We sell science and craft kits through two large toy chains, which reopen the price every year. They want a toy car that a child of eight or more builds at the kitchen table, then watches being pushed along a smooth floor by its own battery-driven air propeller. It should look like a land-speed record car. This is a cheap product, and every gram and minute is argued over.

The child has one small cross-head screwdriver and bare hands. The factory may do the soldering and small bench jobs, but has no labour for building cars. We are a toy moulder with a small press shop. Our moulds can have two side movements at most.

The car must start by itself from rest. It will be dropped, grabbed by its highest part and stopped with a finger, so no bare blade tips may fly round, and a jammed motor must not overheat. A cell put in backwards must not connect. Cells may be reached only with a tool, and the screws must stay with their cover. A child should be able to tie a cord to the front to hold the car back.

| Need | Target or limit |
|---|---|
| Volume | 50,000 kits a year |
| Supply | four AAA cells (IEC LR03, at most 10.5 x 44.5 mm), 6 V |
| Running power | 2.7 W |
| Built size | at most 420 x 360 x 165 mm high |
| Any loose piece | lies in a 400 x 310 mm box |
| Mass with cells | at most 240 g |
| Sideways tilt without falling | 45° |
| Push or pull on the motor | 70 N along, across or down, nothing breaks |
| Hand force for any push fit | at most 55 N |
| Cord | 2 mm |
| Standards | EN 71-1, ASTM F963, IEC 62115 |

# The design

**What the brief comes down to**

Three cases size the car. It must roll on what a propeller gives from 2.7 W. It must stand up with a motor held high enough for that propeller to clear the body. And the motor's mount must take 70 N from a child's hand, which is over thirty times the car's weight.

**Getting enough push**

1. *One motor, straight onto the propeller.* A 6 V brushed motor in a 23.8 x 27 mm can turns 7,500 rpm unloaded. I expect 2.6 mN m at about 5,400 rpm, or 0.0026 x 565 = 1.5 W at the shaft. A perfect 91 mm propeller would turn that into 0.32 N; I count on 0.17 N. A 0.21 kg car with a rolling coefficient of 0.02 needs 0.04 N. A gear stage would add wheels, a shaft and bearings for push that the car doesn't need.

2. *91 mm across, with a ring.* The body's deck is 43 mm above the floor under the propeller, and the ring clears it by 14 mm, so the top stands at 147.5 mm. A 120 mm propeller with the same gap would reach 177 mm and break the height limit. The tips move at 26 m/s. A bare propeller would be lighter, but its tips would strike fingers; a ring 6 mm wide joins them.

3. *Behind the motor.* A propeller in front would blow on the motor housing and lose push. Behind, its thrust presses the motor against the mount's front wall.

**Keeping a tall drive upright**

4. *Three free wheels, one in the nose.* Three always touch the floor. Four need a flat chassis or springing and add a second wide axle.

5. *A 304 mm rear track.* I estimate the centre of mass at 51 mm high and 148 mm ahead of the rear axle. The treads touch 147 mm from the middle, so the tipping line passes 147 x 156/304 x 0.90 = 68 mm away, and the car falls at about 53°. A 200 mm track would fall at about 42°.

6. *A separate wing carries the axle.* Moulded in one with the shell, it would need a far larger mould. Apart, the shell is 360 mm long and the wing spans 277 mm, so both fit the box. The wing is only 5 mm deep, so the two walls of the axle's channel serve as its spar and reach 5 mm below it in the middle. One 2 mm spring-steel wire runs right through, in a brass eyelet at each tip. Stub axles would twist the thin tips and let the wheels point apart.

**Where cells and motor go**

7. *A flat battery bay on top, as the motor's base.* The shell is 38.4 mm wide, while four cells side by side need 46 mm. Cells in a row inside the shell would sit lower, but the motor would then need its own pylon on a 1.5 mm skin. Instead, case, motor and propeller form one power unit on a tray that straddles the shell.

8. *A mount with two feet.* The motor's axis is 40.3 mm above the case's rim. An arched leg in front and a channel-shaped stay behind are screwed down 62.8 mm apart, so 70 N along the car puts 70 x 40.3 / 62.8 = 45 N on either end. Across the car, the two front screws stand 26.6 mm apart, so one of them may see 70 x 40.3 / 26.6 = 106 N. A single leg would carry it all as bending at one foot. The lid slides in sideways between the two.

9. *The tray has the hardest job.* Its pegs end 62.3 mm below the motor's axis, with 39 mm between the front one and the rear pair. A 70 N rearward pull puts 70 x 62.3 / 39 = 112 N on the single front screw. A sideways pull is worse: the rear pair stands only 13 mm apart, so without help one screw would see 70 x 62.3 / 13 = 335 N. Over about 4 mm of full thread at 2.6 mm diameter, that is some 10 MPa of shear. The tray's skirts therefore fit closely round the shell, to share the load.

**Cells, stall and wrong polarity**

10. *Contacts.* The bay is 48.4 mm long. A 44.3 mm cell leaves its spring 2.8 mm of a free 6.2 mm, which gives about 3 N. Lips beside each contact pip stop a flat cell end 0.6 mm short of it, while a plus button reaches between them.

11. *Stall protection.* The motor runs at 0.45 A. A stall draws about 1.4 A on fresh cells and 1.05 A at 1.2 V a cell. A resettable fuse that holds 0.5 A and trips at 1 A lies between, with little to spare. It holds less in a warm room, so whether it still carries 0.45 A there must be worked out before release. A one-shot fuse would end the toy at the first jam. A 3 A slide switch is the only control.

12. *Leads.* Red and black leads leave through notches in the tray and rise to two lined terminals on the mount's foot. There the child traps each with its motor lead under a tapered cap, so nobody solders at home.

**Joints a child can make**

13. *Narrow lands in the hubs.* A plain bore's grip swings with small errors in size. Three lands 0.2 mm wide crush at about 8 N for each millimetre: 48 N for a rear wheel's 6 mm, and 32 N for the propeller's 4 mm.

14. *Screws into bare plastic.* There are 16 small screws, two captive lid screws and three flat-top screws, all cross-head, with no nuts or inserts.

**Making**

- Shell, wing, front bracket, tray, case, lid, motor holder and cover: moulded ABS, stiff and good for thread-forming screws. Wing and bracket use two side cores each, and the holder uses one slide. The rest are straight pulls.
- Wheels, propeller and terminal caps: moulded polypropylene, which stretches over a push fit without cracking. Rear wheels and propeller are gated on the axis to run true.
- The front wheel is filled through a diaphragm in its bore, which is then drilled out.
- Contacts: stamped 0.3 mm brass, nickel plated. Springs: coiled steel, soldered on.
- Axle: straightened spring wire, cut, chamfered and plated. Front pin: headed and knurled.
- Bought: motor, switch, fuse, eyelets, screws.

**Assembly and service**

1. Factory: solder springs to contacts and leads to the motor; fit contacts, switch, fuse and leads to the case; roll over the terminal eyelets; wind the captive screws into the lid; pin the front wheel in its bracket.
2. Child: feed the axle through the wing, then press on eyelets and wheels.
3. Screw wing and front wheel unit under the shell.
4. Screw the holder to the case, slide in the motor, and screw on its cover.
5. Thread the leads and cap the terminals.
6. Screw the case to the tray, push on the propeller, and fix the tray from inside the shell.
7. Load the cells, slide in the lid and screw it down. New cells need only the two lid screws.

**Check against the brief**

- Volume: every moulded or stamped piece suits 50,000 a year. Cost: not costed.
- Supply: met; four 10.5 mm cells take 45.9 of the bay's 46.4 mm, and a 44.5 mm cell leaves its spring 2.6 mm. Power: 6 V x 0.45 A = 2.7 W by estimate; to be tested.
- Size: met, 376 x 318 x 147.5 mm over cord eye, hubs and ring, against 420 x 360 x 165 mm.
- Box: met; the longest piece is 360 mm and the wing 277 mm, against 400 x 310 mm.
- Mass: about 205 g estimated; to be weighed.
- Self-start: 0.17 N against 0.04 N; to be tested.
- Tilt: about 53° by estimate; to be tested.
- 70 N: not shown, and to be tested. I estimate up to 41 MPa in holder and case and 44 MPa in the tray, against 45 MPa yield. This is the thinnest margin in the car. Screw preload and notches have to be added to the sum, and the tray thickened if they take it past yield.
- Hand force: 48 N for a rear wheel by estimate; eyelets and terminal caps still to be worked out; all to be tested.
- Bare tips: met by the ring. Reversed cell: met, 0.6 mm gap. Lid: met, two captive screws, with 2.3 mm threads in 1.9 mm holes.
- Cord: met, 2.6 mm eye in the front bracket for 2 mm cord.
- Standards and drops: to be tested. A grab by the ring, the car's highest part: open until the bending of blades and motor shaft is worked out.
- Jammed motor: missed on run-down cells; to be tested on fresh ones. Below about 1.15 V a cell, a stall may not trip the fuse, and the motor then keeps taking up to 1² x 2.6 = 2.6 W. In still air the can sheds roughly 0.03 W/K, so it would end some 2.6 / 0.03 = 87 K above the room, too hot for the ABS round it. Before release, the car needs a cut-out that acts on the motor's heat, which the model doesn't have. Its seat against the can has to be worked out, and a way for its leads past the holder's front wall that a child can still assemble. It must stay closed in running, when 2.7 - 1.5 = 1.2 W warms the can by up to 40 K; trials with jammed motors on run-down cells must settle the temperature at which it opens.

One more weak spot stays open. The wire has 1.3 mm free above it in the wing. Sag and play take about 0.8 mm, and perhaps 1.15 mm once the ABS has crept. That creep must be settled before release, and the channel's walls deepened if the wire would rub.

design.py (build123d, millimetres) builds the pieces and their assembly, and ends with product, the parts list, where each made piece names the folder of its shop programs. Its other words: bodies: what moves as one, the first standing still; joins: how the copies of a body hold; joints: a tree, each at 0 in the pose drawn; stops: copies that meet at the end of a range; rolls: how it runs on the floor; cables: drawn only; order: each copy with the way it comes from, and how far; show: about six seconds of the product at work; set: formed after fitting; along: threaded on before the wire is fixed; yearly: how many are made in a year; spec: the ratings, loads, sizes and flows of such a product; drives: what moves each axis. Part 1 of 2:

FILE: design.py
"""A three-wheeled kit car, pushed by a ringed propeller on four AAA cells."""
import functools
import math
from bisect import bisect

from build123d import *

DRAFT = 0.7  # degrees, on every moulded wall
SLOPE = math.tan(math.radians(DRAFT))
WALL = 1.5
UP = (Align.CENTER, Align.CENTER, Align.MIN)
DOWN = (Align.CENTER, Align.CENTER, Align.MAX)

# Thread-forming screws
SCREW_D, SCREW_L, SCREW_HEAD = 2.3, 7, 4.4
PILOT, CLEARANCE, COUNTERBORE, BOSS_D = 1.8, 2.5, 4.8, 4.6
FLAT_D, FLAT_L, FLAT_HEAD, FLAT_HEAD_H = 2.6, 8, 6, 1.2
FLAT_PILOT, FLAT_CLEARANCE = 2.05, 2.8
NECK_D, NECK_L, KEEPER_D = 1.6, 2, 1.9  # the lid's screws are waisted, and their thread can't drop back through its holes
SPIGOT = 0.6  # a boss enters its seat this far

# Seats for smooth bought parts are wide, and grip by ribs that crush
CRUSH, RELIEF, CRUSH_W, CRUSH_RIBS = 0.1, 0.1, 0.45, 3  # interference across, room a side between the ribs, their width and number
LAND_W, LAND_RELIEF = 0.2, 0.05  # hubs and caps that the buyer pushes on grip by narrow lands

# Running gear; y runs rearward from the rear axle
WHEEL_D, WHEELBASE, TRACK = 39, 304, 304
AXLE_Z = 1.8  # the axles above the body's lower edge; chassis heights count from that edge
SILL = WHEEL_D / 2 - AXLE_Z
AXLE_D, AXLE_CHAMFER, PIN_GRIP = 2, 0.3, 0.02  # wire, its ends, and the front pin's plain interference; its knurl adds 0.15
REAR_W, TREAD, FACE = 10, 1.8, 2.2
DRUM_D, DRUM_L, WINDOW_D, SPOKE_W, SPOKES = 22, 17, 32.5, 4.5, 3
HUB_D, HUB_NUB, HUB_L = 5, 2.2, 17.6
AXLE_L, HUB_GRIP, HUB_CORE, HUB_CORE_END = 300, 6, 1.2, 2.5  # the axle ends on a shoulder in each hub, which is cored beyond it
HUB_END = (TRACK + REAR_W - AXLE_L) / 2
FRONT_W, FRONT_RIM, FRONT_HUB_L, FRONT_BORE = 7, 2.3, 8.8, 2.2
EYELET_BORE, EYELET_D, EYELET_FLANGE, EYELET_L, EYELET_T = 2.2, 2.7, 4.5, 4, 0.4

# Body: rows of y, half width, crown
HULL = [(-350.6, 0.7, 2), (-350, 1.3, 5), (-348.5, 2, 9), (-346, 2.8, 12.5), (-342, 4, 16), (-336, 5.7, 19.5),
        (-325, 8.7, 24), (-310, 12, 27.5), (-290, 14.7, 29.2), (-265, 16.8, 29.3), (-240, 18, 28.8), (-216, 18.7, 28),
        (-185, 19.2, 26.8), (-170, 19.2, 26.2), (-150, 19, 25.4), (-120, 18.7, 24.2), (-90, 18.2, 22.7), (-63, 17.8, 20.8),
        (-40, 16.7, 18), (-20, 14.9, 14.7), (-5, 12.2, 11.2), (3, 9.8, 8.8), (7, 7.7, 7.2), (9, 5.4, 5.9)]
ROOM = [(-347, 0.8, 2.4), (-346, 1.2, 7.5), (-344, 1.8, 11.5), (-341, 2.7, 14.5), (-336, 4.1, 17.6),
        *[(y, half - WALL, crown - WALL - 0.1) for y, half, crown in HULL[6:-2]]]
SHOULDER, TUMBLEHOME = 0.18, 0.026  # the side is straight up to this share of the crown, and leans in by this slope
FIN = [(-78, 23), (-68, 24), (-55, 22.7), (-41, 19.4), (-26, 14.4), (-11, 7.8), (0, 2.9), (7, 0)]  # y, height above the crown
FIN_SHARE, FIN_NOSE = 0.54, 16  # its foot's share of the body's width; the length of its round front
PATCHES = [-349, -345, -336, -318, -288, -240, -180, -125, -94, -88, -82, -74, -55, -30, -10, 0, 6]  # y, where one loft ends and the next begins
RIB_T, RIB_DEPTH, BODY_RIBS = 0.9, 8, (-240, -135)

# Wing
WING_H, WING_T, WING_BACK = 5, 1.3, 9
WING_EDGE = [(17.9, -80.4), (18.9, -65), (21.5, -53), (30.8, -37.2), (47.4, -23.4), (70, -13.4), (94, -8.5), (112, -7.2), (138.5, -6.4)]
WING_FRONT, WING_TIP = WING_EDGE[0][1], WING_EDGE[-1][0]
NOTCH_X, NOTCH_Y, NOTCH_W, NOTCH_SILL = 101, -5, 4, 1.6
SEAT_L, PEEP = 4.5, 3  # the eyelet's seat, and the square window behind it
NICK_L, NICK_W, NICK_DEPTH = 1.5, 4.5, 0.8  # in the top of each tip
CHANNEL, CHANNEL_ROOF = 3, 0.9  # the axle's channel: 1.3 free above the wire, of which sag and play take 0.8
KEEL_T, KEEL = 1.3, [(45, 5), (95, 3), (WING_TIP - 0.2, 0.8)]  # its walls are the spar: thickness, and rows of x, depth under the wing
BRIDGE_W, BRIDGE_T, BRIDGE_Z = 4, 1.1, -0.2  # it leads the axle through
WING_SCREWS = [(side * x, y) for x, y in ((10.5, -68), (8.5, -26)) for side in (-1, 1)]
WING_RIB, CROSS_RIB_Y, LONG_RIBS, SPARS = 1.2, -47, (15, 45), (-10, -17)
PAD_D, PAD_Z = 7.4, 2.8

# Front bracket; y from the front axle
BRACKET_T, TONGUE_W, EYE_Y, EYE_D = 1.6, 6.2, -49, 2.6
BRACKET_EDGE = [(TONGUE_W / 2, EYE_Y), (TONGUE_W / 2, -35), (6.2, -21), (10.6, 22), (10.6, 30.5)]  # behind the tongue
FORK_GAP, CHEEK_T, CHEEK_L, CHEEK_H = FRONT_HUB_L + 0.4, 2.2, 14, 5.6
WELL_L, WELL_H, SPINE_T, SPINE_END = WHEEL_D + 2, 6, 1.2, -41  # the wall that carries the cheeks from tower to tower, and the tongue's rib
PIN_L, PIN_HEAD, PIN_HEAD_H = FORK_GAP + 2 * CHEEK_T, 3.4, 0.8
TOWERS, TOWER_D = [(0, -25.5, 10), (-5.8, 26, 16), (5.8, 26, 16)], 8  # x, y, height of the sunk screws' towers

# Power unit; y from the middle of the battery bay, heights from the case's rim
UNIT_Y, UNIT_Z = -177.6, SILL + 44
CELL_D, CELL_L, CELL_NUB, CELL_PITCH = 10.3, 44.3, 1.2, 11.8  # IEC LR03 (AAA)
CELL_X = [(k - 1.5) * CELL_PITCH for k in range(4)]
CASE_W, CASE_L, CASE_T = 49, 50.8, 1.2
BAY_W, BAY_L, BAY_DEPTH = CASE_W - 2 * CASE_T - 0.2, CASE_L - 2 * CASE_T, 9  # takes four IEC LR03 cells
CELL_Z = CELL_D / 2 - BAY_DEPTH
SHELF_Y, SHELF_T = -36.7, 1.4
APRON_DEPTH = 6.5  # the shelf's side webs, within the tray
CASE_FEET = [(x * CELL_PITCH, y) for x in (-1, 1) for y in (-18, 18)]
COLLAR_D, COLLAR_H = 4.2, 1  # round their screws' tips in the bay
LID_H, LID_LUGS, LUG_D, LUG_H, LUG_FLOOR, BOSS_L = 3, [(-28, -1.2), (28, -1.2)], 6.8, 3.4, 1.5, 6.2
LUG_BLEND, LID_LIFT = 2.4, 7  # the lid rises this far, so that its screws pass over the cells
LID_RIB_L, LID_RIB_W, LID_RIB_H, LID_RIB_GAP, LID_RIB_Y = 38.5, 1.1, 0.6, 3.2, 0.5
STRIP, PIP_D, PIP_H = 0.3, 3, 0.7  # contacts
BRIDGE_CONTACT_W, END_CONTACT_W, CONTACT_TOP = 22.2, 10.4, 3.5
TAG_X, TAG_W, TAG_L, TAG_HOLE = 2.4, 2.4, 4.6, 1  # solder tag
TAB_REACH, TAB_R = 2.4, 0.3  # each contact's tab is folded under the bay's floor
SLOT_T, LIP_T, LIP_W, LIP_H = 0.5, 1.1, 3.4, 7  # the contacts' slots; their lips keep a reversed cell off the pip
DIVIDER_T, DIVIDER_L, DIVIDER_H, BUTTRESS_L = 1.1, 26, 2.8, 3.8  # ribs between the cells
SPRING_D, SPRING_WIRE, SPRING_COILS, SPRING_FREE = 5.5, 0.4, 2, 6.2
SPRING_L = BAY_L - 2 * STRIP - PIP_H - CELL_L
TERMINALS, POST_D, POST_H = [(-9.8, -28.3), (9.8, -28.3)], 6.5, 5.8
RING_BORE, RING_D, RING_FLANGE, RING_TAIL, RING_SUNK = 3, 3.6, 7, 4.6, 0.8  # terminal eyelet, below its flange
RING_L = POST_H - RING_SUNK
LEAD_D, BARE_D = 0.9, 0.25  # 28 AWG over its insulation, and its 0.38 core as the cap flattens it
CAP_D, CAP_H, CAP_FLUTES = 6.4, 3.8, 6
CAP_STEM, CAP_TIP, CAP_ROOT = 6.4, 2.2, 3.2  # a self-holding taper, wider at its root than the eyelet's bore
CAP_RIBS, CAP_RIB_L = 4, 3  # narrow lands, from the head down
SWITCH_Y, SWITCH_L, SWITCH_W, SWITCH_H = -32, 12.7, 6.9, 8  # 3 A slide switch, below its lever
LEVER_X, LEVER_Y, LEVER_H, SWITCH_TRAVEL = 4, 3, 5, 4
SWITCH_PITCH, SWITCH_PIN_W, SWITCH_PIN_T, SWITCH_PIN_L = 4.7, 1.2, 0.4, 3.2
SWITCH_WALL, SWITCH_LEDGE, SWITCH_GRIP = 1.1, 0.9, 3  # its pocket is open round the pins, for the iron
FUSE_D, FUSE_T, FUSE_PITCH, FUSE_WIRE = 7.9, 3.1, 5.1, 0.5  # radial resettable fuse
FUSE_X, FUSE_Y, FUSE_Z = -19, -31.1, -7.2  # it stands on edge under the shelf, 1.8 or more from the plastic

TRAY_W, TRAY_FRONT, TRAY_BACK, TRAY_R = 52.6, -38.5, 27, 3
TRAY_BOTTOM, TRAY_SIDE, TRAY_TOP, TRAY_STEP = -15.7, -7, 1.2, -25
TRAY_FLOOR = TRAY_BOTTOM + WALL
SKIRT_W, SKIRT_BOTTOM, COVE = 38.8, -31.3, 3.8
LEAD_NOTCH_X, LEAD_NOTCH_W, LEAD_NOTCH_Z = 14.6, 3.6, -4.7
FIXINGS, FIXING_D, FIXING_Z = [(0, -31), (-6.5, 8), (6.5, 8)], 5.2, -22  # tray to body

# Motor: round 23.8 can with a 2 mm shaft; lengths from its terminal end
MOTOR_Y, MOTOR_Z = 1.2, 40.3
CAN_D, CAN_L, CAN_T, STEP_D, STEP_L = 23.8, 27, 0.6, 19.1, 3.5
NOSE_D, NOSE_L, TAIL_D, TAIL_L, END_CAP_L = 6.1, 1.6, 8.5, 2, 2
SHAFT_D, SHAFT_OUT, MOTOR_L = 2, 8.1, 38
MOTOR_TAG_X, MOTOR_TAG_W, MOTOR_TAG_L = 8.1, 2.6, 4.8
ARMATURE_D, ARMATURE_L, ARMATURE_Z, COMMUTATOR_D, AIR_GAP = 15, 11, 15, 4.2, 0.4

# Motor holder and cover
HOUSING_D, HOUSING_FRONT, HOUSING_BACK, CLAMP_GAP = 26.6, -0.4, 25.8, 0.2
SHROUD_W, SHROUD_H, SHROUD_L = 4.2, 7, 3.7
COVER_LUGS, COVER_FLOOR = [(-15.8, 11.2), (15.8, 11.2)], 2
VENT_X, VENT_ANGLE, VENT_FRONT, VENT_BACK = 2.1, 51, 2.8, 20.6  # windows: from the middle bar to this angle from the top
LEG_W, LEG_FLANGE = 9.9, 2.8
LEG_FRONT = [(-29.2, 0), (-28.6, 8), (-26.3, 22), (-21.4, 33), (-14.5, 38.3), (-7.4, 40.2)]
LEG_BACK = [(-24.5, 0), (-24.3, 9), (-23, 18), (-20, 27), (-15.5, 32.1), (-9, 34.6)]
LEG_WEB = [(-26.4, 0), (-25.9, 8), (-23.8, 21.6), (-19.6, 31.5), (-13.8, 36), (-8.5, 37.2)]
NECK_Y, NECK_TOP, NECK_BOTTOM = -2.2, 35.7, 30.2
LEAD_HOLES, LEAD_HOLE_D = [(-1, -19.1), (1, -19.1)], 1.2
FOOT_W, FOOT_T, FOOT_SCREWS = 32, 2, [(-13.3, -34.1), (13.3, -34.1)]
GUARD_X, GUARD_T, GUARD_FRONT, GUARD_TOP = 4.4, 1.5, -31.3, 6  # the leg's cheeks, beside the switch
TIE_T, TIE_TOP = 3, 5.3  # webs from the cheeks to the terminal posts
STAY_W, STAY_T, STAY_FLANGE, STAY_WEB = 12, 2, 2.4, 1.3  # the rear support, a channel
HEEL_Y, HEEL_Z, HEEL_H, HEEL_END, HEEL_LEDGE = 28.7, 2, 4.5, 32, 28  # its heel, and the ribbed ledge that carries it
GUSSET = [(HEEL_END - 0.6, HEEL_Z + HEEL_H), (28.2, 12), (26.6, 26), (25.5, 28)]

# Propeller: blade rows of radius, width, depth, thickness at the middle and at the edges
PROP_Y, PROP_D, PROP_RING_W, PROP_RING_T, BLADES = 38.2, 91, 6, 1.1, 3
PROP_HUB_D, PROP_HUB_FRONT, PROP_HUB_BACK = 5.4, -7.5, 4.1
PROP_GRIP = 4
BLADE = [(1.2, 3.2, 1, 3, 1.4), (5, 3.2, 1.2, 3, 1.4), (9, 3.7, 1.7, 2.9, 1.3), (13, 6.2, 3.2, 2.5, 1.1), (17, 10.4, 5, 2.1, 1),
         (21, 14.4, 6.3, 1.8, 0.9), (25, 16.8, 6.8, 1.6, 0.9), (30, 17.8, 6.8, 1.5, 0.9), (37, 17.8, 6, 1.4, 0.9), (45.5, 17.6, 4.5, 1.3, 0.9)]


def eased(rows, y):
    """The row at y, on smooth curves through the given rows that never overshoot them."""
    y = min(max(y, rows[0][0]), rows[-1][0])
    rates = [[(v - u) / (b[0] - a[0]) for u, v in zip(a, b)] for a, b in zip(rows, rows[1:])]
    slopes = [rates[0], *([2 * p * q / (p + q) if p * q > 0 else 0 for p, q in zip(a, b)] for a, b in zip(rates, rates[1:])), rates[-1]]
    k = min(bisect([row[0] for row in rows], y), len(rows) - 1) - 1
    h = rows[k + 1][0] - rows[k][0]
    t = (y - rows[k][0]) / h
    return [(1 - t) ** 2 * ((1 + 2 * t) * a + t * h * p) + t * t * ((3 - 2 * t) * b + (t - 1) * h * q)
            for a, b, p, q in zip(rows[k], rows[k + 1], slopes[k], slopes[k + 1])][1:]


def fin_height(x, y, inset=0.0):
    """How far the tail fin stands above the deck: a bell across, round in front."""
    out = math.hypot(x / (FIN_SHARE * eased(HULL, y)[0]), max(FIN[0][0] - y, 0) / FIN_NOSE) + inset
    return eased(FIN, y)[0] * max(1 - out ** 3, 0) ** 2.5


def deck_height(x, y):
    half, crown = eased(HULL, y)
    return crown * (SHOULDER + (1 - SHOULDER) * math.sqrt(1 - (x / (half - TUMBLEHOME * crown)) ** 2))


@functools.cache
def hull(inside=False):
    """The body's outside, or the room in it; both reach a little below the sill."""
    rows, below, fin_inset = (ROOM, 0.3, 0.12) if inside else (HULL, 0.15, 0)
    shares = [0.98, 0.92, 0.83, 0.73, 0.63, *(FIN_SHARE * k / 8 for k in range(8, -1, -1))]
    side = [(1, -below), (1, (SHOULDER - below) / 2), (1, SHOULDER), *((u, SHOULDER + (1 - SHOULDER) * math.sqrt(1 - u * u)) for u in shares)]
    arch = side + [(-u, v) for u, v in side[-2::-1]]
    run = [0]
    for (u0, v0), (u1, v1) in zip(arch, arch[1:]):
        run.append(run[-1] + math.hypot(u1 - u0, 1.4 * (v1 - v0)))

    def section(y):
        half, crown = eased(rows, y)
        points = [Vector(x := u * (half - TUMBLEHOME * v * crown), y, v * crown + fin_height(x, y, fin_inset)) for u, v in arch]
        return Wire([Edge.make_spline(points, parameters=run), Edge.make_line(points[-1], points[0])])

    first, last = rows[0][0], rows[-1][0]
    ends = [first, *(y for y in PATCHES if first + 1 < y < last - 1), last]
    faces = [Face(section(first)), Face(section(last))]
    for a, b in zip(ends, ends[1:]):
        patch = Solid.make_loft([section(a + (b - a) * k / 4) for k in range(5)])
        faces += patch.faces().sort_by(Axis.Y)[1:-1]
    return Solid(Shell(faces))


def peg(d, height):
    """A drafted round, d across on z = 0, that narrows toward the given height above or below."""
    ends = (d / 2, d / 2 - SLOPE * abs(height))
    return Solid.make_cone(*ends, abs(height), Plane((0, 0, 0), z_dir=(0, 0, height)))


def turned(*profile):
    """A solid of revolution about z, from corners (r, z)."""
    with BuildPart() as solid:
        with BuildSketch(Plane.XZ):
            Polygon(*profile, align=None)
        revolve(axis=Axis.Z)
    return solid.part


def pilot(d, depth):
    """A drafted hole with a lead-in for a thread-forming screw, from z = 0 up or down to depth."""
    mouth = d / 2 + 0.04
    return turned((0, 0), (mouth + 0.3, 0), (mouth, math.copysign(0.3, depth)), (mouth - SLOPE * abs(depth), depth), (0, depth))


def ribbed_bore(d, depth):
    """A seat for a smooth round of d that is pushed in by hand, from z = 0 up or down to depth."""
    with BuildPart() as bore:
        with BuildSketch():
            Circle(d / 2 + RELIEF)
            with PolarLocations(d / 2 + RELIEF, CRUSH_RIBS, start_angle=90):  # slim half-round ribs
                Circle(RELIEF + CRUSH / 2, mode=Mode.SUBTRACT)
        extrude(amount=depth)
    return bore.part


def landed_bore(d, grip):
    """A hub's bore for a wire of d, from z = 0 down: its lands crush under some 8 N for each millimetre of grip"""
    with BuildPart() as bore:
        with BuildSketch():
            Circle(d / 2 + LAND_RELIEF)
            with PolarLocations(d / 2, CRUSH_RIBS):
                Rectangle(1, LAND_W, mode=Mode.SUBTRACT)
            Circle((d - CRUSH) / 2)
        extrude(amount=-grip)
    return bore.part


def wedge(plane, left, right, base, top, length=400):
    """A long prism square to the plane, from left to right at its base, that narrows by the draft toward top."""
    lean = SLOPE * abs(top - base)
    corners = [(left, base), (right, base), (right - lean, top), (left + lean, top)]
    outline = Wire.make_polygon([plane.from_local_coords((u, v, -length / 2)) for u, v in corners])
    return Solid.extrude(Face(outline), plane.z_dir * length)


BODY_BOSSES = [(x, y - WHEELBASE, z) for x, y, z in TOWERS] + [(x, y, WING_H - SPIGOT) for x, y in WING_SCREWS]
BODY_SEATS = [(x, y + UNIT_Y, FIXING_Z + UNIT_Z - SILL) for x, y in FIXINGS]


def under_body():
    """All below the sill, which steps up behind for the wing, except round the bosses that enter the wing's seats."""
    with BuildPart() as under:
        with BuildSketch(Plane.YZ):
            Polygon((-400, -40), (60, -40), (60, WING_H), (WING_FRONT, WING_H), (WING_FRONT - 0.25, 0), (-400, 0), align=None)
        extrude(amount=60, both=True)
        with Locations(*[(x, y, WING_H) for x, y in WING_SCREWS]):
            Cylinder(PAD_D / 2, 2 * SPIGOT, align=DOWN, mode=Mode.SUBTRACT)
    return under.part


def body_hollow():
    """The room in the body, less its bosses, seats and ribs"""
    with BuildPart() as hollow:
        add(hull(inside=True))
        for x, y, z in BODY_BOSSES:
            with Locations((x, y, z + 40)):
                add(peg(BOSS_D + 80 * SLOPE, -40), mode=Mode.SUBTRACT)
        for x, y, z in BODY_SEATS:
            with Locations((x, y, z - WALL + 12)):
                add(peg(FIXING_D + 2 * WALL + 0.4, -12), mode=Mode.SUBTRACT)
        for y in BODY_RIBS:
            crown = eased(HULL, y)[1]
            add(wedge(Plane.YZ, y - RIB_T / 2 - 0.1, y + RIB_T / 2 + 0.1, crown, crown - RIB_DEPTH), mode=Mode.SUBTRACT)
        for x, y, z in BODY_BOSSES:
            with Locations((x, y, z)):
                add(pilot(PILOT, deck_height(abs(x) + PILOT / 2, y) - WALL - 0.5 - z))
    return hollow.part


def body_outside():
    with BuildPart() as outside:
        add(hull())
        for seat in BODY_SEATS:  # the tray's three pegs stand in these
            with Locations(seat):
                Cone(FIXING_D / 2 + 0.1, FIXING_D / 2 + 0.3, 12, align=UP, mode=Mode.SUBTRACT)
                Cylinder(FLAT_CLEARANCE / 2, WALL, align=DOWN, mode=Mode.SUBTRACT)
    return outside.part


def make_body():
    with BuildPart() as body:
        add(body_outside())
        add(under_body(), mode=Mode.SUBTRACT)
        add(body_hollow(), mode=Mode.SUBTRACT)
    return body.part


def wing_outline(inset, z):
    edge = []
    for before, (x, y), after in zip([WING_EDGE[0], *WING_EDGE], WING_EDGE, [*WING_EDGE[1:], WING_EDGE[-1]]):
        way = (Vector(after) - Vector(before)).normalized()
        edge.append((min(x - way.Y * inset, WING_TIP - inset), max(y + way.X * inset, WING_FRONT + inset)))
    other = [(-x, y) for x, y in edge]
    with BuildSketch(Plane.XY.offset(z)) as outline:
        with BuildLine():
            Spline(edge)
            Polyline(edge[-1], (edge[-1][0], WING_BACK - inset), (other[-1][0], WING_BACK - inset), other[-1])
            Spline(other[::-1])
            Line(other[0], edge[0])
        make_face()
    return outline.sketch


def wing_openings():
    """What is sunk in from the top: the notches in the leading edges and in the tips, and the window over the axle's bridge."""
    with BuildPart() as openings:
        with Locations((-NOTCH_X, NOTCH_Y, NOTCH_SILL), (NOTCH_X, NOTCH_Y, NOTCH_SILL)):
            with Locations((0, -2.5, 0)):
                Box(NOTCH_W, 5, WING_H, align=UP)
        with Locations((0, 0, WING_H)), GridLocations(2 * WING_TIP, 0, 2, 1):
            Box(2 * NICK_L, NICK_W, 2 * NICK_DEPTH)
        with Locations((0, 0, BRIDGE_Z)):
            Box(BRIDGE_W, CHANNEL + 0.2, WING_H + 1, align=UP)
    return openings.part


def make_wing():
    lean, deep = SLOPE * WING_H, WING_H - WING_T
    with BuildPart() as pocket:  # ribbed underside
        loft([wing_outline(WALL - lean / 5, -1), wing_outline(WALL + lean, deep)], ruled=True)
        add(wedge(Plane.YZ, CROSS_RIB_Y - WING_RIB / 2, CROSS_RIB_Y + WING_RIB / 2, deep, 0), mode=Mode.SUBTRACT)
        with BuildSketch(Plane.XY.offset(deep)):
            with Locations(*[(side * x, -(CHANNEL + WING_RIB) / 2) for x in LONG_RIBS for side in (-1, 1)]):
                Rectangle(WING_RIB, -CROSS_RIB_Y - (CHANNEL + WING_RIB) / 2, align=(Align.CENTER, Align.MAX))
            with Locations(*[(0, y) for y in SPARS]):
                Rectangle(2 * LONG_RIBS[-1], WING_RIB)
        extrude(amount=-deep, taper=DRAFT, mode=Mode.SUBTRACT)
        with Locations(*[(x, y, PAD_Z) for x, y in WING_SCREWS]):
            Cylinder(PAD_D / 2, deep, align=UP, mode=Mode.SUBTRACT)
    with BuildPart() as keel:  # the channel's walls, with the eyelets' seats and the bridge between them
        top, lowest = deep + 0.1, -KEEL[0][1] - 1
        with BuildSketch(Plane.XZ):
            Polygon((0, top), (0, -KEEL[0][1]), *[(x, -depth) for x, depth in KEEL], (KEEL[-1][0], top), align=None)
            mirror(about=Plane.YZ)
        extrude(amount=CHANNEL + KEEL_T, both=True)
        add(wedge(Plane.YZ, -CHANNEL / 2 - KEEL_T, CHANNEL / 2 + KEEL_T, top, lowest), mode=Mode.INTERSECT)
        with BuildSketch(Plane.XY.offset(top)):
            Rectangle(2 * (WING_TIP - SEAT_L), CHANNEL)
        extrude(amount=lowest - top, taper=-DRAFT, mode=Mode.SUBTRACT)
        with Locations((0, 0, BRIDGE_Z)):
            Box(BRIDGE_W, CHANNEL + 1, BRIDGE_T, align=DOWN)
    with BuildPart() as wing:
        loft([wing_outline(0, 0), wing_outline(lean, WING_H)], ruled=True)
        fillet(wing.edges().group_by(Axis.Z)[-1], 0.5)
        add(pocket.part, mode=Mode.SUBTRACT)
        add(keel.part)
        with Locations((0, 0, deep - 0.1)):
            Box(2 * (WING_TIP - SEAT_L - 1), CHANNEL - 0.4, WING_T - CHANNEL_ROOF + 0.1, align=UP, mode=Mode.SUBTRACT)
        add(wing_openings(), mode=Mode.SUBTRACT)
        with Locations(*[(x, y, WING_H) for x, y in WING_SCREWS]):
            CounterBoreHole(CLEARANCE / 2, BOSS_D / 2 + 0.1, SPIGOT)
        for side in (-1, 1):
            with Locations((side * (WING_TIP - SEAT_L - PEEP / 2 - 0.1), 0, WING_H)):
                Box(PEEP, PEEP - 0.2, 2 * WING_T + 0.2, mode=Mode.SUBTRACT)
            with Locations(Plane((side * WING_TIP, 0, AXLE_Z), z_dir=(side, 0, 0))):
                add(ribbed_bore(EYELET_D, -SEAT_L - 0.5), mode=Mode.SUBTRACT)
                Cone(EYELET_D / 2 - 0.05, EYELET_D / 2 + 0.3, 0.35, align=DOWN, mode=Mode.SUBTRACT)
    return wing.part


def make_rear_axle():
    """Hard-drawn wire: it springs back when the tail is pressed to the floor."""
    with BuildPart() as axle:
        Cylinder(AXLE_D / 2, AXLE_L)
        chamfer(axle.edges().filter_by(GeomType.CIRCLE), AXLE_CHAMFER)
    return axle.part


def make_front_pin():
    """The head bears on z = 0; the shank is knurled to 2.15 under it and drawn plain"""
    with BuildPart() as pin:
        Cylinder(PIN_HEAD / 2, PIN_HEAD_H, align=UP)
        fillet(pin.edges().group_by(Axis.Z)[-1], 0.3)
        Cylinder(AXLE_D / 2, PIN_L, align=DOWN)
        chamfer(pin.edges().group_by(Axis.Z)[0], 0.3)
    return pin.part


def make_rear_wheel():
    """The outer face lies on z = 0. The drum is cored from inboard"""
    rim, drum, hub, bore = WHEEL_D / 2, DRUM_D / 2, HUB_D / 2, (AXLE_D - CRUSH) / 2
    with BuildPart() as wheel:
        with BuildSketch(Plane.XZ) as section:
            Polygon((0, HUB_NUB), (hub, HUB_NUB), (hub, -0.3), (drum - WALL, -0.3), (drum - WALL, 0), (rim - SLOPE * REAR_W, 0), (rim, -REAR_W),
                    (rim - TREAD, -REAR_W), (rim - TREAD - SLOPE * REAR_W, -FACE), (drum, -FACE), (drum - SLOPE * DRUM_L, -DRUM_L),
                    (drum - WALL, -DRUM_L), (drum - WALL - SLOPE * DRUM_L, -FACE), (hub + SLOPE * HUB_L, -FACE), (hub - 0.2, -HUB_L),
                    (bore + 0.6, -HUB_L), (bore + 0.25, 0.4 - HUB_L), (bore + 0.15, -HUB_END - HUB_GRIP - 0.5), (bore, -HUB_END - HUB_GRIP),
                    (bore, -HUB_END), (HUB_CORE / 2, -HUB_END), (HUB_CORE / 2 - SLOPE * HUB_END, -HUB_CORE_END), (0, -HUB_CORE_END), align=None)
            fillet(section.vertices().filter_by(lambda v: v.X > rim - 0.5 and v.Y > -1), 0.8)
            fillet(section.vertices().filter_by(lambda v: v.X > 1 and v.Y > 1), 0.4)
        revolve(axis=Axis.Z)
        with Locations((0, 0, -HUB_END)):
            add(landed_bore(AXLE_D, HUB_GRIP + 0.5), mode=Mode.SUBTRACT)
        with BuildSketch():
            Circle(WINDOW_D / 2)
            Circle(drum, mode=Mode.SUBTRACT)
            with PolarLocations(rim / 2, SPOKES):
                Rectangle(rim, SPOKE_W, mode=Mode.SUBTRACT)
        extrude(amount=-FACE, mode=Mode.SUBTRACT)
    return wheel.part


def make_front_wheel():
    rim, half, hub, bore = WHEEL_D / 2, FRONT_W / 2, HUB_D / 2, FRONT_BORE / 2
    with BuildPart() as wheel:
        with BuildSketch(Plane.XZ) as section:
            Polygon((bore, 0), (rim, 0), (rim - 0.06, half), (rim - FRONT_RIM + 0.1, half), (rim - FRONT_RIM, 0.9), (hub + 0.1, 0.9),
                    (hub, FRONT_HUB_L / 2), (bore + 0.3, FRONT_HUB_L / 2), (bore, FRONT_HUB_L / 2 - 0.3), align=None)
            fillet(section.vertices().filter_by(lambda v: v.X > rim - 0.5 and v.Y > 1), 0.6)
        revolve(axis=Axis.Z)
        mirror(about=Plane.XY)
    return wheel.part


def make_front_bracket():
    with BuildPart() as bracket:
        with BuildSketch() as plate:
            with BuildLine():
                Polyline(*BRACKET_EDGE, *[(-x, y) for x, y in BRACKET_EDGE[::-1]])
                ThreePointArc((-TONGUE_W / 2, EYE_Y), (0, EYE_Y - TONGUE_W / 2), (TONGUE_W / 2, EYE_Y))
            make_face()
            fillet(plate.vertices().group_by(Axis.Y)[-1], 3)
            RectangleRounded(FORK_GAP, WELL_L, 1, mode=Mode.SUBTRACT)
            with Locations((0, EYE_Y)):
                Circle(EYE_D / 2, mode=Mode.SUBTRACT)
        extrude(amount=-BRACKET_T)
        with BuildSketch():
            add(box_outline(0, FORK_GAP + 2 * WALL, -WELL_L / 2 - WALL, TOWERS[1][1] - 3, 1 + WALL, 0.3))
            add(box_outline(0, FORK_GAP, -WELL_L / 2, WELL_L, 1, 1), mode=Mode.SUBTRACT)
            with Locations((0, -WELL_L / 2 - WALL)):
                Rectangle(TOWER_D - 2.5, WALL + 0.5)
        extrude(amount=WELL_H, taper=DRAFT)
        with BuildSketch(Plane.YZ):
            Polygon((SPINE_END, 0), (TOWERS[0][1], 0), (TOWERS[0][1], WELL_H), (SPINE_END + 0.1, 1.5), align=None)
        spine = extrude(amount=SPINE_T, both=True, mode=Mode.PRIVATE)
        add(spine & wedge(Plane.XZ, -SPINE_T / 2, SPINE_T / 2, 0, WELL_H))
        with BuildPart(mode=Mode.PRIVATE) as cheek:
            with BuildSketch(Plane.YZ):
                with BuildLine():
                    Polyline((-2.5, CHEEK_H - 1.2), (-CHEEK_L / 2, 0), (CHEEK_L / 2, 0), (2.5, CHEEK_H - 1.2))
                    ThreePointArc((2.5, CHEEK_H - 1.2), (0, CHEEK_H), (-2.5, CHEEK_H - 1.2))
                make_face()
            extrude(amount=20, both=True)
            add(wedge(Plane.XZ, FORK_GAP / 2, FORK_GAP / 2 + CHEEK_T, 0, CHEEK_H + 1), mode=Mode.INTERSECT)
        add(cheek.part)
        add(cheek.part, rotation=(0, 0, 180))
        with Locations(Plane.YZ * Pos(0, AXLE_Z)):
            Cylinder((AXLE_D - PIN_GRIP) / 2, 2 * PIN_L, mode=Mode.SUBTRACT)
            with Locations((0, 0, FORK_GAP / 2 + CHEEK_T)):
                Cone(AXLE_D / 2 - 0.1, AXLE_D / 2 + 0.35, 0.45, align=DOWN, mode=Mode.SUBTRACT)
        for x, y, height in TOWERS:
            with Locations((x, y)):
                add(peg(TOWER_D, height + SPIGOT))
            with Locations((x, y, -BRACKET_T)):
                add(peg(COUNTERBORE + 0.5, height - WALL + BRACKET_T), mode=Mode.SUBTRACT)
            with Locations((x, y, height + SPIGOT)):
                CounterBoreHole(CLEARANCE / 2, BOSS_D / 2 + 0.1, SPIGOT)
    return bracket.part


def box_outline(z, width, front, back, front_r, back_r):
    with BuildSketch(Plane.XY.offset(z)) as outline:
        with Locations((0, (front + back) / 2)):
            Rectangle(width, back - front)
        fillet(outline.vertices().group_by(Axis.Y)[0], front_r)
        fillet(outline.vertices().group_by(Axis.Y)[-1], back_r)
    return outline.sketch


def make_tray():
    half, drop = SKIRT_W / 2, TRAY_BOTTOM - SKIRT_BOTTOM
    with BuildPart() as saddle:
        with BuildSketch(Plane.XZ) as section:
            with BuildLine():
                Polyline((half, TRAY_BOTTOM - COVE), (half - SLOPE * drop, SKIRT_BOTTOM), (0, SKIRT_BOTTOM), (0, TRAY_BOTTOM), (half + COVE, TRAY_BOTTOM))
                RadiusArc((half + COVE, TRAY_BOTTOM), (half, TRAY_BOTTOM - COVE), -COVE * 1.03)
            make_face()
            mirror(about=Plane.YZ)
        extrude(amount=50, both=True)
        add(wedge(Plane.YZ, TRAY_FRONT, TRAY_BACK - 1, TRAY_BOTTOM, SKIRT_BOTTOM - 1), mode=Mode.INTERSECT)
        extrude(box_outline(SKIRT_BOTTOM, SKIRT_W - 2 * WALL + 0.1, TRAY_FRONT + WALL, TRAY_BACK - 1 - WALL, 0.6, 0.6), drop, taper=DRAFT, mode=Mode.SUBTRACT)
        for y in (TRAY_FRONT, TRAY_BACK - 1 - WALL):  # arches that follow the body
            width, crown = eased(HULL, UNIT_Y + y)
            with BuildSketch(Plane.XZ.offset(-y)):
                with Locations((0, SILL - UNIT_Z + SHOULDER * crown)):
                    Ellipse(width - 0.15, (1 - SHOULDER) * crown + 0.15)
            extrude(amount=4, both=True, mode=Mode.SUBTRACT)
    with BuildPart() as tray:
        extrude(box_outline(TRAY_BOTTOM, TRAY_W, TRAY_FRONT, TRAY_BACK, TRAY_R, 1.8), TRAY_TOP - TRAY_BOTTOM, taper=DRAFT)
        extrude(box_outline(TRAY_TOP, CASE_W + 0.5, SHELF_Y - 0.25, CASE_L / 2 + 0.3, TRAY_R - WALL, 0.6), TRAY_FLOOR - TRAY_TOP, taper=DRAFT, mode=Mode.SUBTRACT)
        with BuildSketch(Plane.YZ) as step:
            Polygon((TRAY_STEP, TRAY_SIDE), (40, TRAY_SIDE), (40, 5), (TRAY_STEP - 0.5, 5), align=None)
            fillet(step.vertices().group_by(Axis.Y)[0].sort_by(Axis.X)[0], 1)
        extrude(amount=TRAY_W, both=True, mode=Mode.SUBTRACT)
        with BuildSketch(Plane.XZ.offset(-TRAY_FRONT)) as notches:
            with Locations((-LEAD_NOTCH_X, LEAD_NOTCH_Z), (LEAD_NOTCH_X, LEAD_NOTCH_Z)):
                Trapezoid(LEAD_NOTCH_W + 0.2, 8, 88.5, rotation=180, align=(Align.CENTER, Align.MAX))
            fillet(notches.vertices().group_by(Axis.Y)[0], 1.4)
        extrude(amount=3, both=True, mode=Mode.SUBTRACT)
        outside = [face for face in tray.faces() if abs(face.normal_at().Z - math.sin(math.radians(DRAFT))) < 0.002 and face.normal_at().dot(face.center() - Vector(0, -6, 0)) > 15]
        edges = [edge for face in outside for edge in face.edges()]
        fillet([edge for edge in edges if edges.count(edge) == 1 and edge.center().Z > TRAY_BOTTOM + 1], 0.4)  # the rim
        add(saddle.part)
        with Locations(*[(x, y, TRAY_BOTTOM) for x, y in FIXINGS]):
            add(peg(FIXING_D + 0.1, FIXING_Z - TRAY_BOTTOM))
        with Locations(*[(x, y, FIXING_Z) for x, y in FIXINGS]):
            add(pilot(FLAT_PILOT, TRAY_FLOOR - FIXING_Z), mode=Mode.SUBTRACT)
        with Locations(*[(x, y, TRAY_BOTTOM) for x, y in CASE_FEET]):
            Cylinder(CLEARANCE / 2, WALL, align=UP, mode=Mode.SUBTRACT)
    return tray.part


def lug_outline(z, places, d, root_x, root_w):
    """Round screw lugs, each on a neck that spreads toward the wall at root_x."""
    with BuildSketch(Plane.XY.offset(z)) as outline:
        for x, y in places:
            root = math.copysign(root_x, x)
            corners = [(root, y - root_w / 2), (x, y - d * 0.35), (x, y + d * 0.35), (root, y + root_w / 2)]
            Polygon(*(corners if x > 0 else corners[::-1]), align=None)
        with Locations(*places):
            Circle(d / 2)
    return outline.sketch


# Contacts: x of the middle, and the end of the bay (-1 in front)
BRIDGE_CONTACTS = [(-CELL_PITCH, 1), (0, -1), (CELL_PITCH, 1)]
END_CONTACTS = [(CELL_X[0], -1), (CELL_X[3], -1)]
CASE_PILOTS = [*[(x, y, 0) for x, y in LID_LUGS + FOOT_SCREWS], (0, HEEL_Y, HEEL_Z)]
PLUS_ENDS = [-1, 1, -1, 1]  # where each cell's plus points: all four in series


def finger_holes():
    """Through the bay's floor, for the contacts' tabs and tags"""
    fingers = BRIDGE_CONTACTS + [(x + side * TAG_X, end) for x, end in END_CONTACTS for side in (-1, 1)]
    with BuildPart() as holes:
        with Locations(*[(x, end * (BAY_L - 1) / 2, -BAY_DEPTH) for x, end in fingers]):
            Box(TAG_W + 0.6, 1, CASE_T, align=DOWN)
    return holes.part


def case_pockets():
    """What is sunk in from the top: the bay with its ribs and contact slots, and the switch's pocket"""
    with BuildPart() as pockets:
        with BuildSketch(Plane.XY.offset(-BAY_DEPTH)):
            Rectangle(BAY_W, BAY_L)
        extrude(amount=BAY_DEPTH + LID_H, taper=-DRAFT)
        with BuildSketch(Plane.XY.offset(-BAY_DEPTH)):
            with GridLocations(CELL_PITCH, BAY_L, len(CELL_X) + 1, 2):  # a lip on each side of every pip
                Rectangle(LIP_W, 2 * (SLOT_T + LIP_T))
            with Locations(*[(x, end * ((BAY_L - BUTTRESS_L) / 2 - SLOT_T - 0.5)) for x, end in BRIDGE_CONTACTS]):  # those before a bridge stand on a buttress
                Rectangle(DIVIDER_T, BUTTRESS_L)
        extrude(amount=LIP_H, taper=DRAFT, mode=Mode.SUBTRACT)
        with Locations((0, 0, -BAY_DEPTH)), GridLocations(CELL_PITCH, 0, 3, 1):
            Box(DIVIDER_T, DIVIDER_L, DIVIDER_H, align=UP, mode=Mode.SUBTRACT)
        with Locations(*[(x, y, -BAY_DEPTH) for x, y in CASE_FEET]):
            add(peg(COLLAR_D, COLLAR_H), mode=Mode.SUBTRACT)
        for places, width in ((BRIDGE_CONTACTS, BRIDGE_CONTACT_W), (END_CONTACTS, END_CONTACT_W)):
            with BuildSketch(Plane.XY.offset(-BAY_DEPTH)), Locations(*[(x, end * (BAY_L - SLOT_T) / 2) for x, end in places]):
                Rectangle(width + 0.2, SLOT_T)
            extrude(amount=LIP_H, taper=-DRAFT)
        add(finger_holes())
        with BuildSketch(Plane.XY.offset(-SWITCH_H)), Locations((0, SWITCH_Y)):
            Rectangle(SWITCH_L + RELIEF, SWITCH_W + RELIEF)
        extrude(amount=SWITCH_H, taper=-DRAFT)
        with BuildSketch(Plane.XY.offset(-SWITCH_H)), Locations((0, SWITCH_Y)):  # crush ribs
            with GridLocations(SWITCH_L / 2, 0, 2, 1):
                Rectangle(CRUSH_W, SWITCH_W + 1)
            Rectangle(SWITCH_L + 1, CRUSH_W)
            Rectangle(SWITCH_L - CRUSH, SWITCH_W - CRUSH, mode=Mode.SUBTRACT)
        extrude(amount=SWITCH_GRIP, mode=Mode.SUBTRACT)
        with Locations((0, SWITCH_Y, -SWITCH_H)):
            Box(SWITCH_L + 2 * WALL, SWITCH_W - 2 * SWITCH_LEDGE, CASE_T, align=DOWN)
        with BuildSketch(), Locations((0, SWITCH_Y)):  # lead-in
            Rectangle(SWITCH_L + 0.7, SWITCH_W + 0.5)
        extrude(amount=-1.5, taper=12)
    return pockets.part


def ledge_outline():
    """The ledge behind the bay's rear wall on which the holder's heel stands"""
    with BuildSketch(Plane.XY.offset(HEEL_Z)) as outline:
        with Locations((0, CASE_L / 2 - 0.5)):
            Trapezoid(HEEL_LEDGE, HEEL_END - CASE_L / 2 + 0.5, 45, align=(Align.CENTER, Align.MIN))
    return outline.sketch


def make_battery_case():
    bottom = -BAY_DEPTH - CASE_T
    with BuildPart() as knees:  # they carry the shelf, and the holder's screws in it, back to the bay
        root = 0.5 - CASE_L / 2
        for x, front, depth in ((FOOT_SCREWS[1][0], FOOT_SCREWS[1][1] + 1.5, BOSS_L - 0.2), (CASE_W / 2 - CASE_T + 0.3, SHELF_Y + 2, APRON_DEPTH)):
            with BuildSketch(Plane.YZ):
                Polygon((root, 0), (front, 0), (front + 0.1, -depth), (root, bottom + 0.2), align=None)
            side = extrude(amount=CASE_W / 2, mode=Mode.PRIVATE)
            add(side & wedge(Plane.XZ, x - CASE_T / 2 - 0.1, x + CASE_T / 2 + 0.1, 0, bottom))
        mirror(about=Plane.YZ)
    with BuildPart() as case:
        extrude(box_outline(0, CASE_W, -CASE_L / 2, CASE_L / 2, 0.6, 0.6), bottom, taper=DRAFT)
        extrude(box_outline(0, CASE_W, SHELF_Y, 1 - CASE_L / 2, TRAY_R - WALL, 0.2), -SHELF_T)
        extrude(box_outline(0, CASE_W, BAY_L / 2, CASE_L / 2, 0.1, 0.6), LID_H)
        with Locations((0, CASE_L / 2, HEEL_Z)):
            Box(HEEL_LEDGE, 3 * CASE_T, LID_H, align=UP, mode=Mode.SUBTRACT)
        extrude(lug_outline(0, LID_LUGS, BOSS_D + 0.4, CASE_W / 2 - 0.6, 4), -BOSS_L, taper=DRAFT)
        extrude(ledge_outline(), -FOOT_T)
        with BuildSketch(Plane.XY.offset(HEEL_Z - 0.5)):  # under the ledge, a boss for the heel's screw and a rib for each of its edges
            with Locations((0, HEEL_Y)):
                Circle(BOSS_D / 2 + 0.3)
                Rectangle(WALL, HEEL_Y - CASE_L / 2 + 0.5, align=(Align.CENTER, Align.MAX))
                Rectangle(STAY_W - 1, WALL)
            with Locations((0, CASE_L / 2 - 0.5)), GridLocations(STAY_W - 1, 0, 2, 1):
                Rectangle(WALL, HEEL_END - CASE_L / 2 - 0.5, align=(Align.CENTER, Align.MIN))
        extrude(amount=0.5 - HEEL_Z - BOSS_L, taper=DRAFT)
        add(knees.part)
        with Locations(*FOOT_SCREWS):
            add(peg(BOSS_D + 0.1, -BOSS_L))
        with Locations(*[(x, y, bottom) for x, y in CASE_FEET]):
            add(peg(BOSS_D + 0.1, TRAY_FLOOR - bottom))
        with BuildSketch():
            with Locations((0, SWITCH_Y)):
                RectangleRounded(SWITCH_L + 2 * WALL, SWITCH_W + 2 * (SWITCH_WALL + RELIEF), 0.8)
        extrude(amount=-SWITCH_H - CASE_T, taper=DRAFT)
        with BuildSketch(), Locations((0, 0.5 - CASE_L / 2)), GridLocations(SWITCH_L, 0, 2, 1):  # the pocket is tied back to the bay
            Rectangle(CASE_T, 0.5 - CASE_L / 2 - SWITCH_Y, align=(Align.CENTER, Align.MAX))
        extrude(amount=-SWITCH_H, taper=DRAFT)
        add(case_pockets(), mode=Mode.SUBTRACT)
        for x, y, z in CASE_PILOTS:
            with Locations((x, y, z)):
                add(pilot(PILOT, -BOSS_L - z), mode=Mode.SUBTRACT)
        with Locations(*[(x, y, TRAY_FLOOR) for x, y in CASE_FEET]):
            add(pilot(PILOT, COLLAR_H - BAY_DEPTH - TRAY_FLOOR), mode=Mode.SUBTRACT)
    return case.part


def make_battery_lid():
    front, under = 0.1 - BAY_L / 2, LID_H - CASE_T
    with BuildPart() as lid:
        extrude(box_outline(0, CASE_W, front, BAY_L / 2 - 0.4, 1, 0.6), LID_H, taper=DRAFT)
        fillet(lid.edges().group_by(Axis.Z)[-1], 0.4)
        with BuildSketch():  # the lugs blend into the sides
            (lug_x, lug_y), blend_x = LID_LUGS[1], CASE_W / 2 + LUG_BLEND - 0.25
            reach = math.sqrt((LUG_D / 2 + LUG_BLEND - 0.15) ** 2 - (lug_x - blend_x) ** 2)
            Polygon((CASE_W / 2 - 0.8, lug_y - reach), (blend_x, lug_y - reach), (lug_x, lug_y), (blend_x, lug_y + reach), (CASE_W / 2 - 0.8, lug_y + reach), align=None)
            with Locations((blend_x, lug_y - reach), (blend_x, lug_y + reach)):
                Circle(LUG_BLEND, mode=Mode.SUBTRACT)
            mirror(about=Plane.YZ)
        extrude(amount=LID_H - 0.1)
        with Locations(*LID_LUGS):
            add(peg(LUG_D, LUG_H))
        with Locations((0, front + CASE_T + BAY_L / 2)):
            Box(BAY_W + 0.2, BAY_L, under, align=UP, mode=Mode.SUBTRACT)
        with GridLocations(BAY_W - 1.1, 0, 2, 1):  # tongues that enter the bay with 0.2 a side
            Box(0.9, 24, 0.7, align=DOWN)
        with GridLocations(BAY_W - 0.7, 0, 2, 1):
            Box(1.3, 24, under, align=UP)
        with BuildSketch(Plane.XY.offset(LID_H)):
            with Locations(*[(x + side * LID_RIB_GAP / 2, LID_RIB_Y) for x in CELL_X for side in (-1, 1)]):
                SlotOverall(LID_RIB_L, LID_RIB_W, rotation=90)
        extrude(amount=LID_RIB_H, taper=10)
        with Locations(*[(x, y, LUG_H) for x, y in LID_LUGS]):
            CounterBoreHole(KEEPER_D / 2, COUNTERBORE / 2 - 0.1, LUG_H - LUG_FLOOR)
        with Locations(*[(x, y, LUG_FLOOR) for x, y in LID_LUGS]):
            Cone(KEEPER_D / 2 - 0.1, KEEPER_D / 2 + 0.3, 0.4, align=DOWN, mode=Mode.SUBTRACT)
    return lid.part


CONTACT_FOOT = -CELL_D / 2

TAB_L = CASE_T - TAB_R + math.pi / 2 * (TAB_R + STRIP / 2) + TAB_REACH - STRIP - TAB_R
TAG_HOLE_Y = CONTACT_FOOT - TAG_L + TAG_W / 2
BRIDGE_PIPS = [(-CELL_PITCH / 2, 0), (CELL_PITCH / 2, 0)]


def contact_corners(width, tag):
    """A contact's flat outline about the cell's axis, as corners (x, y, radius); its foot stands on the bay's floor."""
    half, fingers = width / 2, []
    for x, length, radius in [(-TAG_X, TAB_L, 0.2), (TAG_X, TAG_L, 1)] if tag else [(0, TAB_L, 0.2)]:
        left, right, tip = x - TAG_W / 2, x + TAG_W / 2, CONTACT_FOOT - length
        fingers += [(left, CONTACT_FOOT, 0.2), (left, tip, radius), (right, tip, radius), (right, CONTACT_FOOT, 0.2)]
    return [(-half, CONTACT_FOOT, 0.8), *fingers, (half, CONTACT_FOOT, 0.8), (half, CONTACT_TOP, 0.8), (-half, CONTACT_TOP, 0.8)]


def contact_blank(width, pips, tag):
    corners = contact_corners(width, tag)
    with BuildPart() as plate:
        with BuildSketch() as outline:
            Polygon(*[(x, y) for x, y, _ in corners], align=None)
            for x, y, radius in corners:
                fillet(outline.vertices().sort_by_distance((x, y, 0))[0], radius)
            if tag:
                with Locations((TAG_X, TAG_HOLE_Y)):
                    Circle(TAG_HOLE / 2, mode=Mode.SUBTRACT)
        extrude(amount=STRIP)
        for z, mode in ((STRIP, Mode.ADD), (0, Mode.SUBTRACT)):  # a pip meets the cell's plus, or centres a spring
            with Locations(*[(x, y, z) for x, y in pips]):
                Cone(PIP_D / 2 + PIP_H, PIP_D / 2, PIP_H, align=UP, mode=mode)
    return plate.part


def contact(width, pips, tag):
    """The blank with its tab folded under the bay's floor."""
    tab_x, under = -TAG_X if tag else 0, CONTACT_FOOT - CASE_T
    root = under + TAB_R + 0.2
    with BuildPart() as folded:
        add(contact_blank(width, pips, tag))
        with Locations((tab_x, root)):
            Box(TAG_W + 0.2, TAB_L, 1, align=(Align.CENTER, Align.MAX, Align.CENTER), mode=Mode.SUBTRACT)
        with BuildSketch(Plane.YZ.offset(tab_x)) as tab:
            Polygon((root, 0), (root, STRIP), (under, STRIP), (under, TAB_REACH), (under - STRIP, TAB_REACH), (under - STRIP, 0), align=None)
            fillet(tab.vertices().sort_by_distance((under - STRIP, 0, 0))[0], TAB_R + STRIP)
            fillet(tab.vertices().sort_by_distance((under, STRIP, 0))[0], TAB_R)
        extrude(amount=TAG_W / 2, both=True)
    return folded.part


def make_bridge_contact():
    return contact(BRIDGE_CONTACT_W, BRIDGE_PIPS, tag=False)


def make_end_contact():
    return contact(END_CONTACT_W, [(0, 0)], tag=True)


def make_cell_spring():
    with BuildPart() as spring:
        Cylinder(SPRING_D / 2, SPRING_L, align=UP)
        Cylinder(SPRING_D / 2 - SPRING_WIRE, SPRING_L, align=UP, mode=Mode.SUBTRACT)
    return spring.part


def make_terminal_cap():
    """The head stands on z = 0, a lead's thickness over the eyelet. The ribs guide it, and the tapered stem goes in until it wedges the bared leads."""
    crest = (RING_BORE + CRUSH) / 2
    with BuildPart() as cap:
        add(peg(CAP_D, CAP_H))
        fillet(cap.edges().group_by(Axis.Z)[-1], 0.7)
        with Locations((0, 0, 0.6)), PolarLocations(CAP_D / 2 + 0.9, CAP_FLUTES):
            Cone(1.2, 1.35, CAP_H, align=UP, mode=Mode.SUBTRACT)
        add(turned((0, 0), (0, -CAP_STEM), (CAP_TIP / 2 - 0.3, -CAP_STEM), (CAP_TIP / 2, 0.5 - CAP_STEM), (CAP_ROOT / 2, 0)))
        with BuildSketch(Plane.XZ) as side:  # a rib runs out in the stem, as its lead-in
            Polygon((CAP_TIP / 2, 0), (CAP_TIP / 2, -CAP_RIB_L - 1), (crest, -CAP_RIB_L), (crest, 0), align=None)
        rib = extrude(side.sketch, LAND_W / 2, both=True, mode=Mode.PRIVATE)
        with PolarLocations(0, CAP_RIBS, start_angle=45):
            add(rib)
    return cap.part


def leg_side(front, back, neck):
    """The arched leg from the side."""
    with BuildPart() as side:
        with BuildSketch(Plane.YZ):
            with BuildLine():
                Spline(front)
                Polyline(front[-1], *neck, back[-1])
                if len(back) > 1:
                    Spline(back[::-1])
                Line(back[0], front[0])
            make_face()
        extrude(amount=LEG_W, both=True)
    return side.part


def along_motor(y):
    """A plane across the motor's axis at y, whose normal points rearward."""
    return Plane((0, y, MOTOR_Z), x_dir=(1, 0, 0), z_dir=(0, 1, 0))


STAY_BACK = BAY_L / 2 + STAY_T + 0.1


def holder_bore():
    """The motor's room, with two ribs that carry the can, and the openings for its bearing and tags."""
    length = STAY_BACK + 1 - MOTOR_Y
    with BuildPart() as bore:
        with Locations(along_motor(MOTOR_Y)):
            Cone(CAN_D / 2 + 0.05, CAN_D / 2 + 0.05 + SLOPE * length, length, align=UP, rotation=(0, 0, -90))
            with PolarLocations(CAN_D / 2 + 0.5, 2, start_angle=50, angular_range=80, endpoint=True):
                Box(1, 1.2, CAN_L - STEP_L - 1, align=UP, mode=Mode.SUBTRACT)
            Cylinder(TAIL_D / 2 + 0.1, MOTOR_Y - HOUSING_FRONT + 0.1, align=DOWN)
        with BuildSketch(along_motor(MOTOR_Y)):
            with GridLocations(2 * MOTOR_TAG_X, 0, 2, 1):
                SlotOverall(SHROUD_H - 2, SHROUD_W - 2, rotation=90)
        extrude(amount=HOUSING_FRONT - SHROUD_L - MOTOR_Y, taper=DRAFT)
    return bore.part


def leg_channel():
    """The leg is hollow behind"""
    with BuildPart() as channel:
        add(leg_side(LEG_WEB, [(-1.5, 0)], [(NECK_Y - 1.5, NECK_TOP - LEG_FLANGE), (-1.9, NECK_TOP - LEG_FLANGE)]))
        add(wedge(Plane.XZ, LEG_FLANGE - LEG_W / 2, LEG_W / 2 - LEG_FLANGE, 0, MOTOR_Z), mode=Mode.INTERSECT)
    return channel.part


def make_motor_holder():
    radius, lift = HOUSING_D / 2, MOTOR_Z - HEEL_Z
    with BuildPart() as leg:
        add(leg_side(LEG_FRONT, LEG_BACK, [(NECK_Y, NECK_TOP), (HOUSING_FRONT + 0.5, NECK_TOP), (HOUSING_FRONT + 0.5, NECK_BOTTOM)]))
        add(wedge(Plane.XZ, -LEG_W / 2, LEG_W / 2, 0, MOTOR_Z + 1), mode=Mode.INTERSECT)
    with BuildPart() as cradle:
        with Locations(along_motor(HOUSING_FRONT)):
            Cylinder(radius, STAY_BACK - HOUSING_FRONT, align=UP, rotation=(0, 0, 90))
        fillet(cradle.edges().sort_by(Axis.Y)[0], 0.8)
        with BuildSketch(Plane.YZ):
            Polygon((HOUSING_FRONT + SLOPE * lift, HEEL_Z), (STAY_BACK, HEEL_Z), (STAY_BACK - SLOPE * lift, MOTOR_Z), (MOTOR_Y + 0.2, MOTOR_Z),
                    (MOTOR_Y + 0.2 - SLOPE * 15, MOTOR_Z + 15), (HOUSING_FRONT + SLOPE * 15, MOTOR_Z + 15), (HOUSING_FRONT, MOTOR_Z), align=None)
        extrude(amount=HOUSING_D, both=True, mode=Mode.INTERSECT)
    with BuildPart() as stay:
        with BuildSketch(Plane.YZ):
            Polygon((STAY_BACK - STAY_T, HEEL_Z), (STAY_BACK, HEEL_Z), (STAY_BACK - SLOPE * lift, MOTOR_Z), (STAY_BACK - STAY_T - SLOPE * lift, MOTOR_Z), align=None)
        extrude(amount=STAY_W, both=True)
        add(wedge(Plane.XZ, -STAY_W / 2 - 0.3, STAY_W / 2 + 0.3, MOTOR_Z - 5, HEEL_Z), mode=Mode.INTERSECT)
        with BuildSketch(Plane.XY.offset(HEEL_Z)), Locations((0, STAY_BACK - STAY_WEB)):
            Rectangle(STAY_W - 2 * STAY_FLANGE, 2 * STAY_T, align=(Align.CENTER, Align.MAX))
        extrude(amount=lift, taper=DRAFT, mode=Mode.SUBTRACT)
    with BuildPart() as heel:  # the stay's flanges spread behind its web and stand on this block
        with BuildSketch(Plane.YZ):
            Polygon((GUSSET[-1][0], HEEL_Z), (HEEL_END, HEEL_Z), (HEEL_END - SLOPE * HEEL_H, HEEL_Z + HEEL_H), *GUSSET, align=None)
        extrude(amount=STAY_W, both=True)
        add(wedge(Plane.XZ, 0.25 - STAY_W / 2, STAY_W / 2 - 0.25, HEEL_Z, MOTOR_Z), mode=Mode.INTERSECT)
        with BuildSketch(Plane.XY.offset(HEEL_Z + HEEL_H)), Locations((0, HEEL_Y)):
            Rectangle(STAY_W - 2 * STAY_FLANGE - 0.6, STAY_W)
        extrude(amount=lift, taper=-DRAFT, mode=Mode.SUBTRACT)
    with BuildPart() as holder:
        with BuildSketch():
            add(box_outline(0, FOOT_W, SHELF_Y, LEG_BACK[0][0], 1, 0.5))
            with Locations((0, SWITCH_Y)):
                Rectangle(LEVER_X + SWITCH_TRAVEL + 0.6, LEVER_Y + 0.6, mode=Mode.SUBTRACT)
        extrude(amount=FOOT_T)
        with BuildSketch(Plane.XY.offset(FOOT_T)), Locations((0, GUARD_FRONT)), GridLocations(2 * GUARD_X + GUARD_T, 0, 2, 1):
            Rectangle(GUARD_T, LEG_BACK[0][0] - 0.3 - GUARD_FRONT, align=(Align.CENTER, Align.MIN))
        extrude(amount=GUARD_TOP - FOOT_T, taper=DRAFT)
        with Locations(*TERMINALS):
            add(peg(POST_D, POST_H))
        with BuildSketch(Plane.XY.offset(FOOT_T)), Locations(*[(math.copysign(GUARD_X + GUARD_T + 0.5, x), y) for x, y in TERMINALS]):
            Rectangle(2 * GUARD_T, TIE_T)
        extrude(amount=TIE_TOP - FOOT_T, taper=DRAFT)
        add(leg.part)
        add(leg_channel(), mode=Mode.SUBTRACT)
        add(cradle.part)
        add(stay.part)
        add(heel.part)
        extrude(lug_outline(MOTOR_Z, COVER_LUGS, BOSS_D + 0.4, radius - 2, 4), -BOSS_L, taper=DRAFT)
        with BuildSketch(along_motor(HOUSING_FRONT + 0.5)):
            with GridLocations(2 * MOTOR_TAG_X, 0, 2, 1):
                Ellipse(SHROUD_W / 2 + 0.1, SHROUD_H / 2 + 0.1)
        extrude(amount=-SHROUD_L - 0.5)
        add(holder_bore(), mode=Mode.SUBTRACT)
        with Locations(*FOOT_SCREWS, (0, HEEL_Y)):
            Cylinder(CLEARANCE / 2, 12, mode=Mode.SUBTRACT)
        with Locations((0, HEEL_Y, HEEL_Z + FOOT_T)):
            Cylinder(COUNTERBORE / 2 - 0.1, HEEL_H, align=UP, mode=Mode.SUBTRACT)
        with Locations(*[(x, y, POST_H) for x, y in TERMINALS]):
            add(pilot(RING_D + 0.1, -POST_H), mode=Mode.SUBTRACT)
        with Locations(*TERMINALS):  # room for the eyelets' rolled tails
            Cylinder(RING_TAIL / 2 + 0.2, RING_SUNK, align=UP, mode=Mode.SUBTRACT)
        with Locations(*[(x, y, MOTOR_Z) for x, y in COVER_LUGS]):
            add(pilot(PILOT, -BOSS_L), mode=Mode.SUBTRACT)
        with Locations(*[(x, y, MOTOR_Z) for x, y in LEAD_HOLES]):
            Cylinder(LEAD_HOLE_D / 2, 9, align=DOWN, mode=Mode.SUBTRACT)
    return holder.part


def make_motor_cover():
    """The motor's axis lies along y."""
    radius, shoulder = HOUSING_D / 2, MOTOR_Y + CAN_L - STEP_L + 0.1
    with BuildPart() as room:
        Cylinder(CAN_D / 2, 60, rotation=(90, 0, 0))
        add(wedge(Plane.YZ, -10, shoulder + SLOPE * radius, 0, radius), mode=Mode.INTERSECT)
        Cylinder(STEP_D / 2 + 0.2, 60, rotation=(90, 0, 0))  # the lip behind the can's shoulder
    with BuildPart() as vents:
        with BuildSketch(Plane.XZ):
            sill = Vector(0, 1).rotate(Axis.Z, -VENT_ANGLE)
            Polygon((VENT_X + 0.2, 5), sill * 8, sill * 16, (VENT_X - 0.1, 16), align=None)
            mirror(about=Plane.YZ)
        extrude(amount=-HOUSING_BACK)
        add(wedge(Plane.YZ, VENT_FRONT, VENT_BACK, radius + 1, 0), mode=Mode.INTERSECT)
    with BuildPart() as cover:
        Cylinder(radius, 60, rotation=(90, 0, 0))
        add(wedge(Plane.YZ, MOTOR_Y + 0.3, HOUSING_BACK + 0.4, CLAMP_GAP, radius + 1), mode=Mode.INTERSECT)
        extrude(lug_outline(CLAMP_GAP, COVER_LUGS, LUG_D, radius - 1.5, 11), LUG_H + 0.2, taper=DRAFT)
        add(room.part, mode=Mode.SUBTRACT)
        add(vents.part, mode=Mode.SUBTRACT)
        with Locations(*[(x, y, COVER_FLOOR + 4) for x, y in COVER_LUGS]):
            CounterBoreHole(CLEARANCE / 2, COUNTERBORE / 2 - 0.1, 4)
    return cover.part
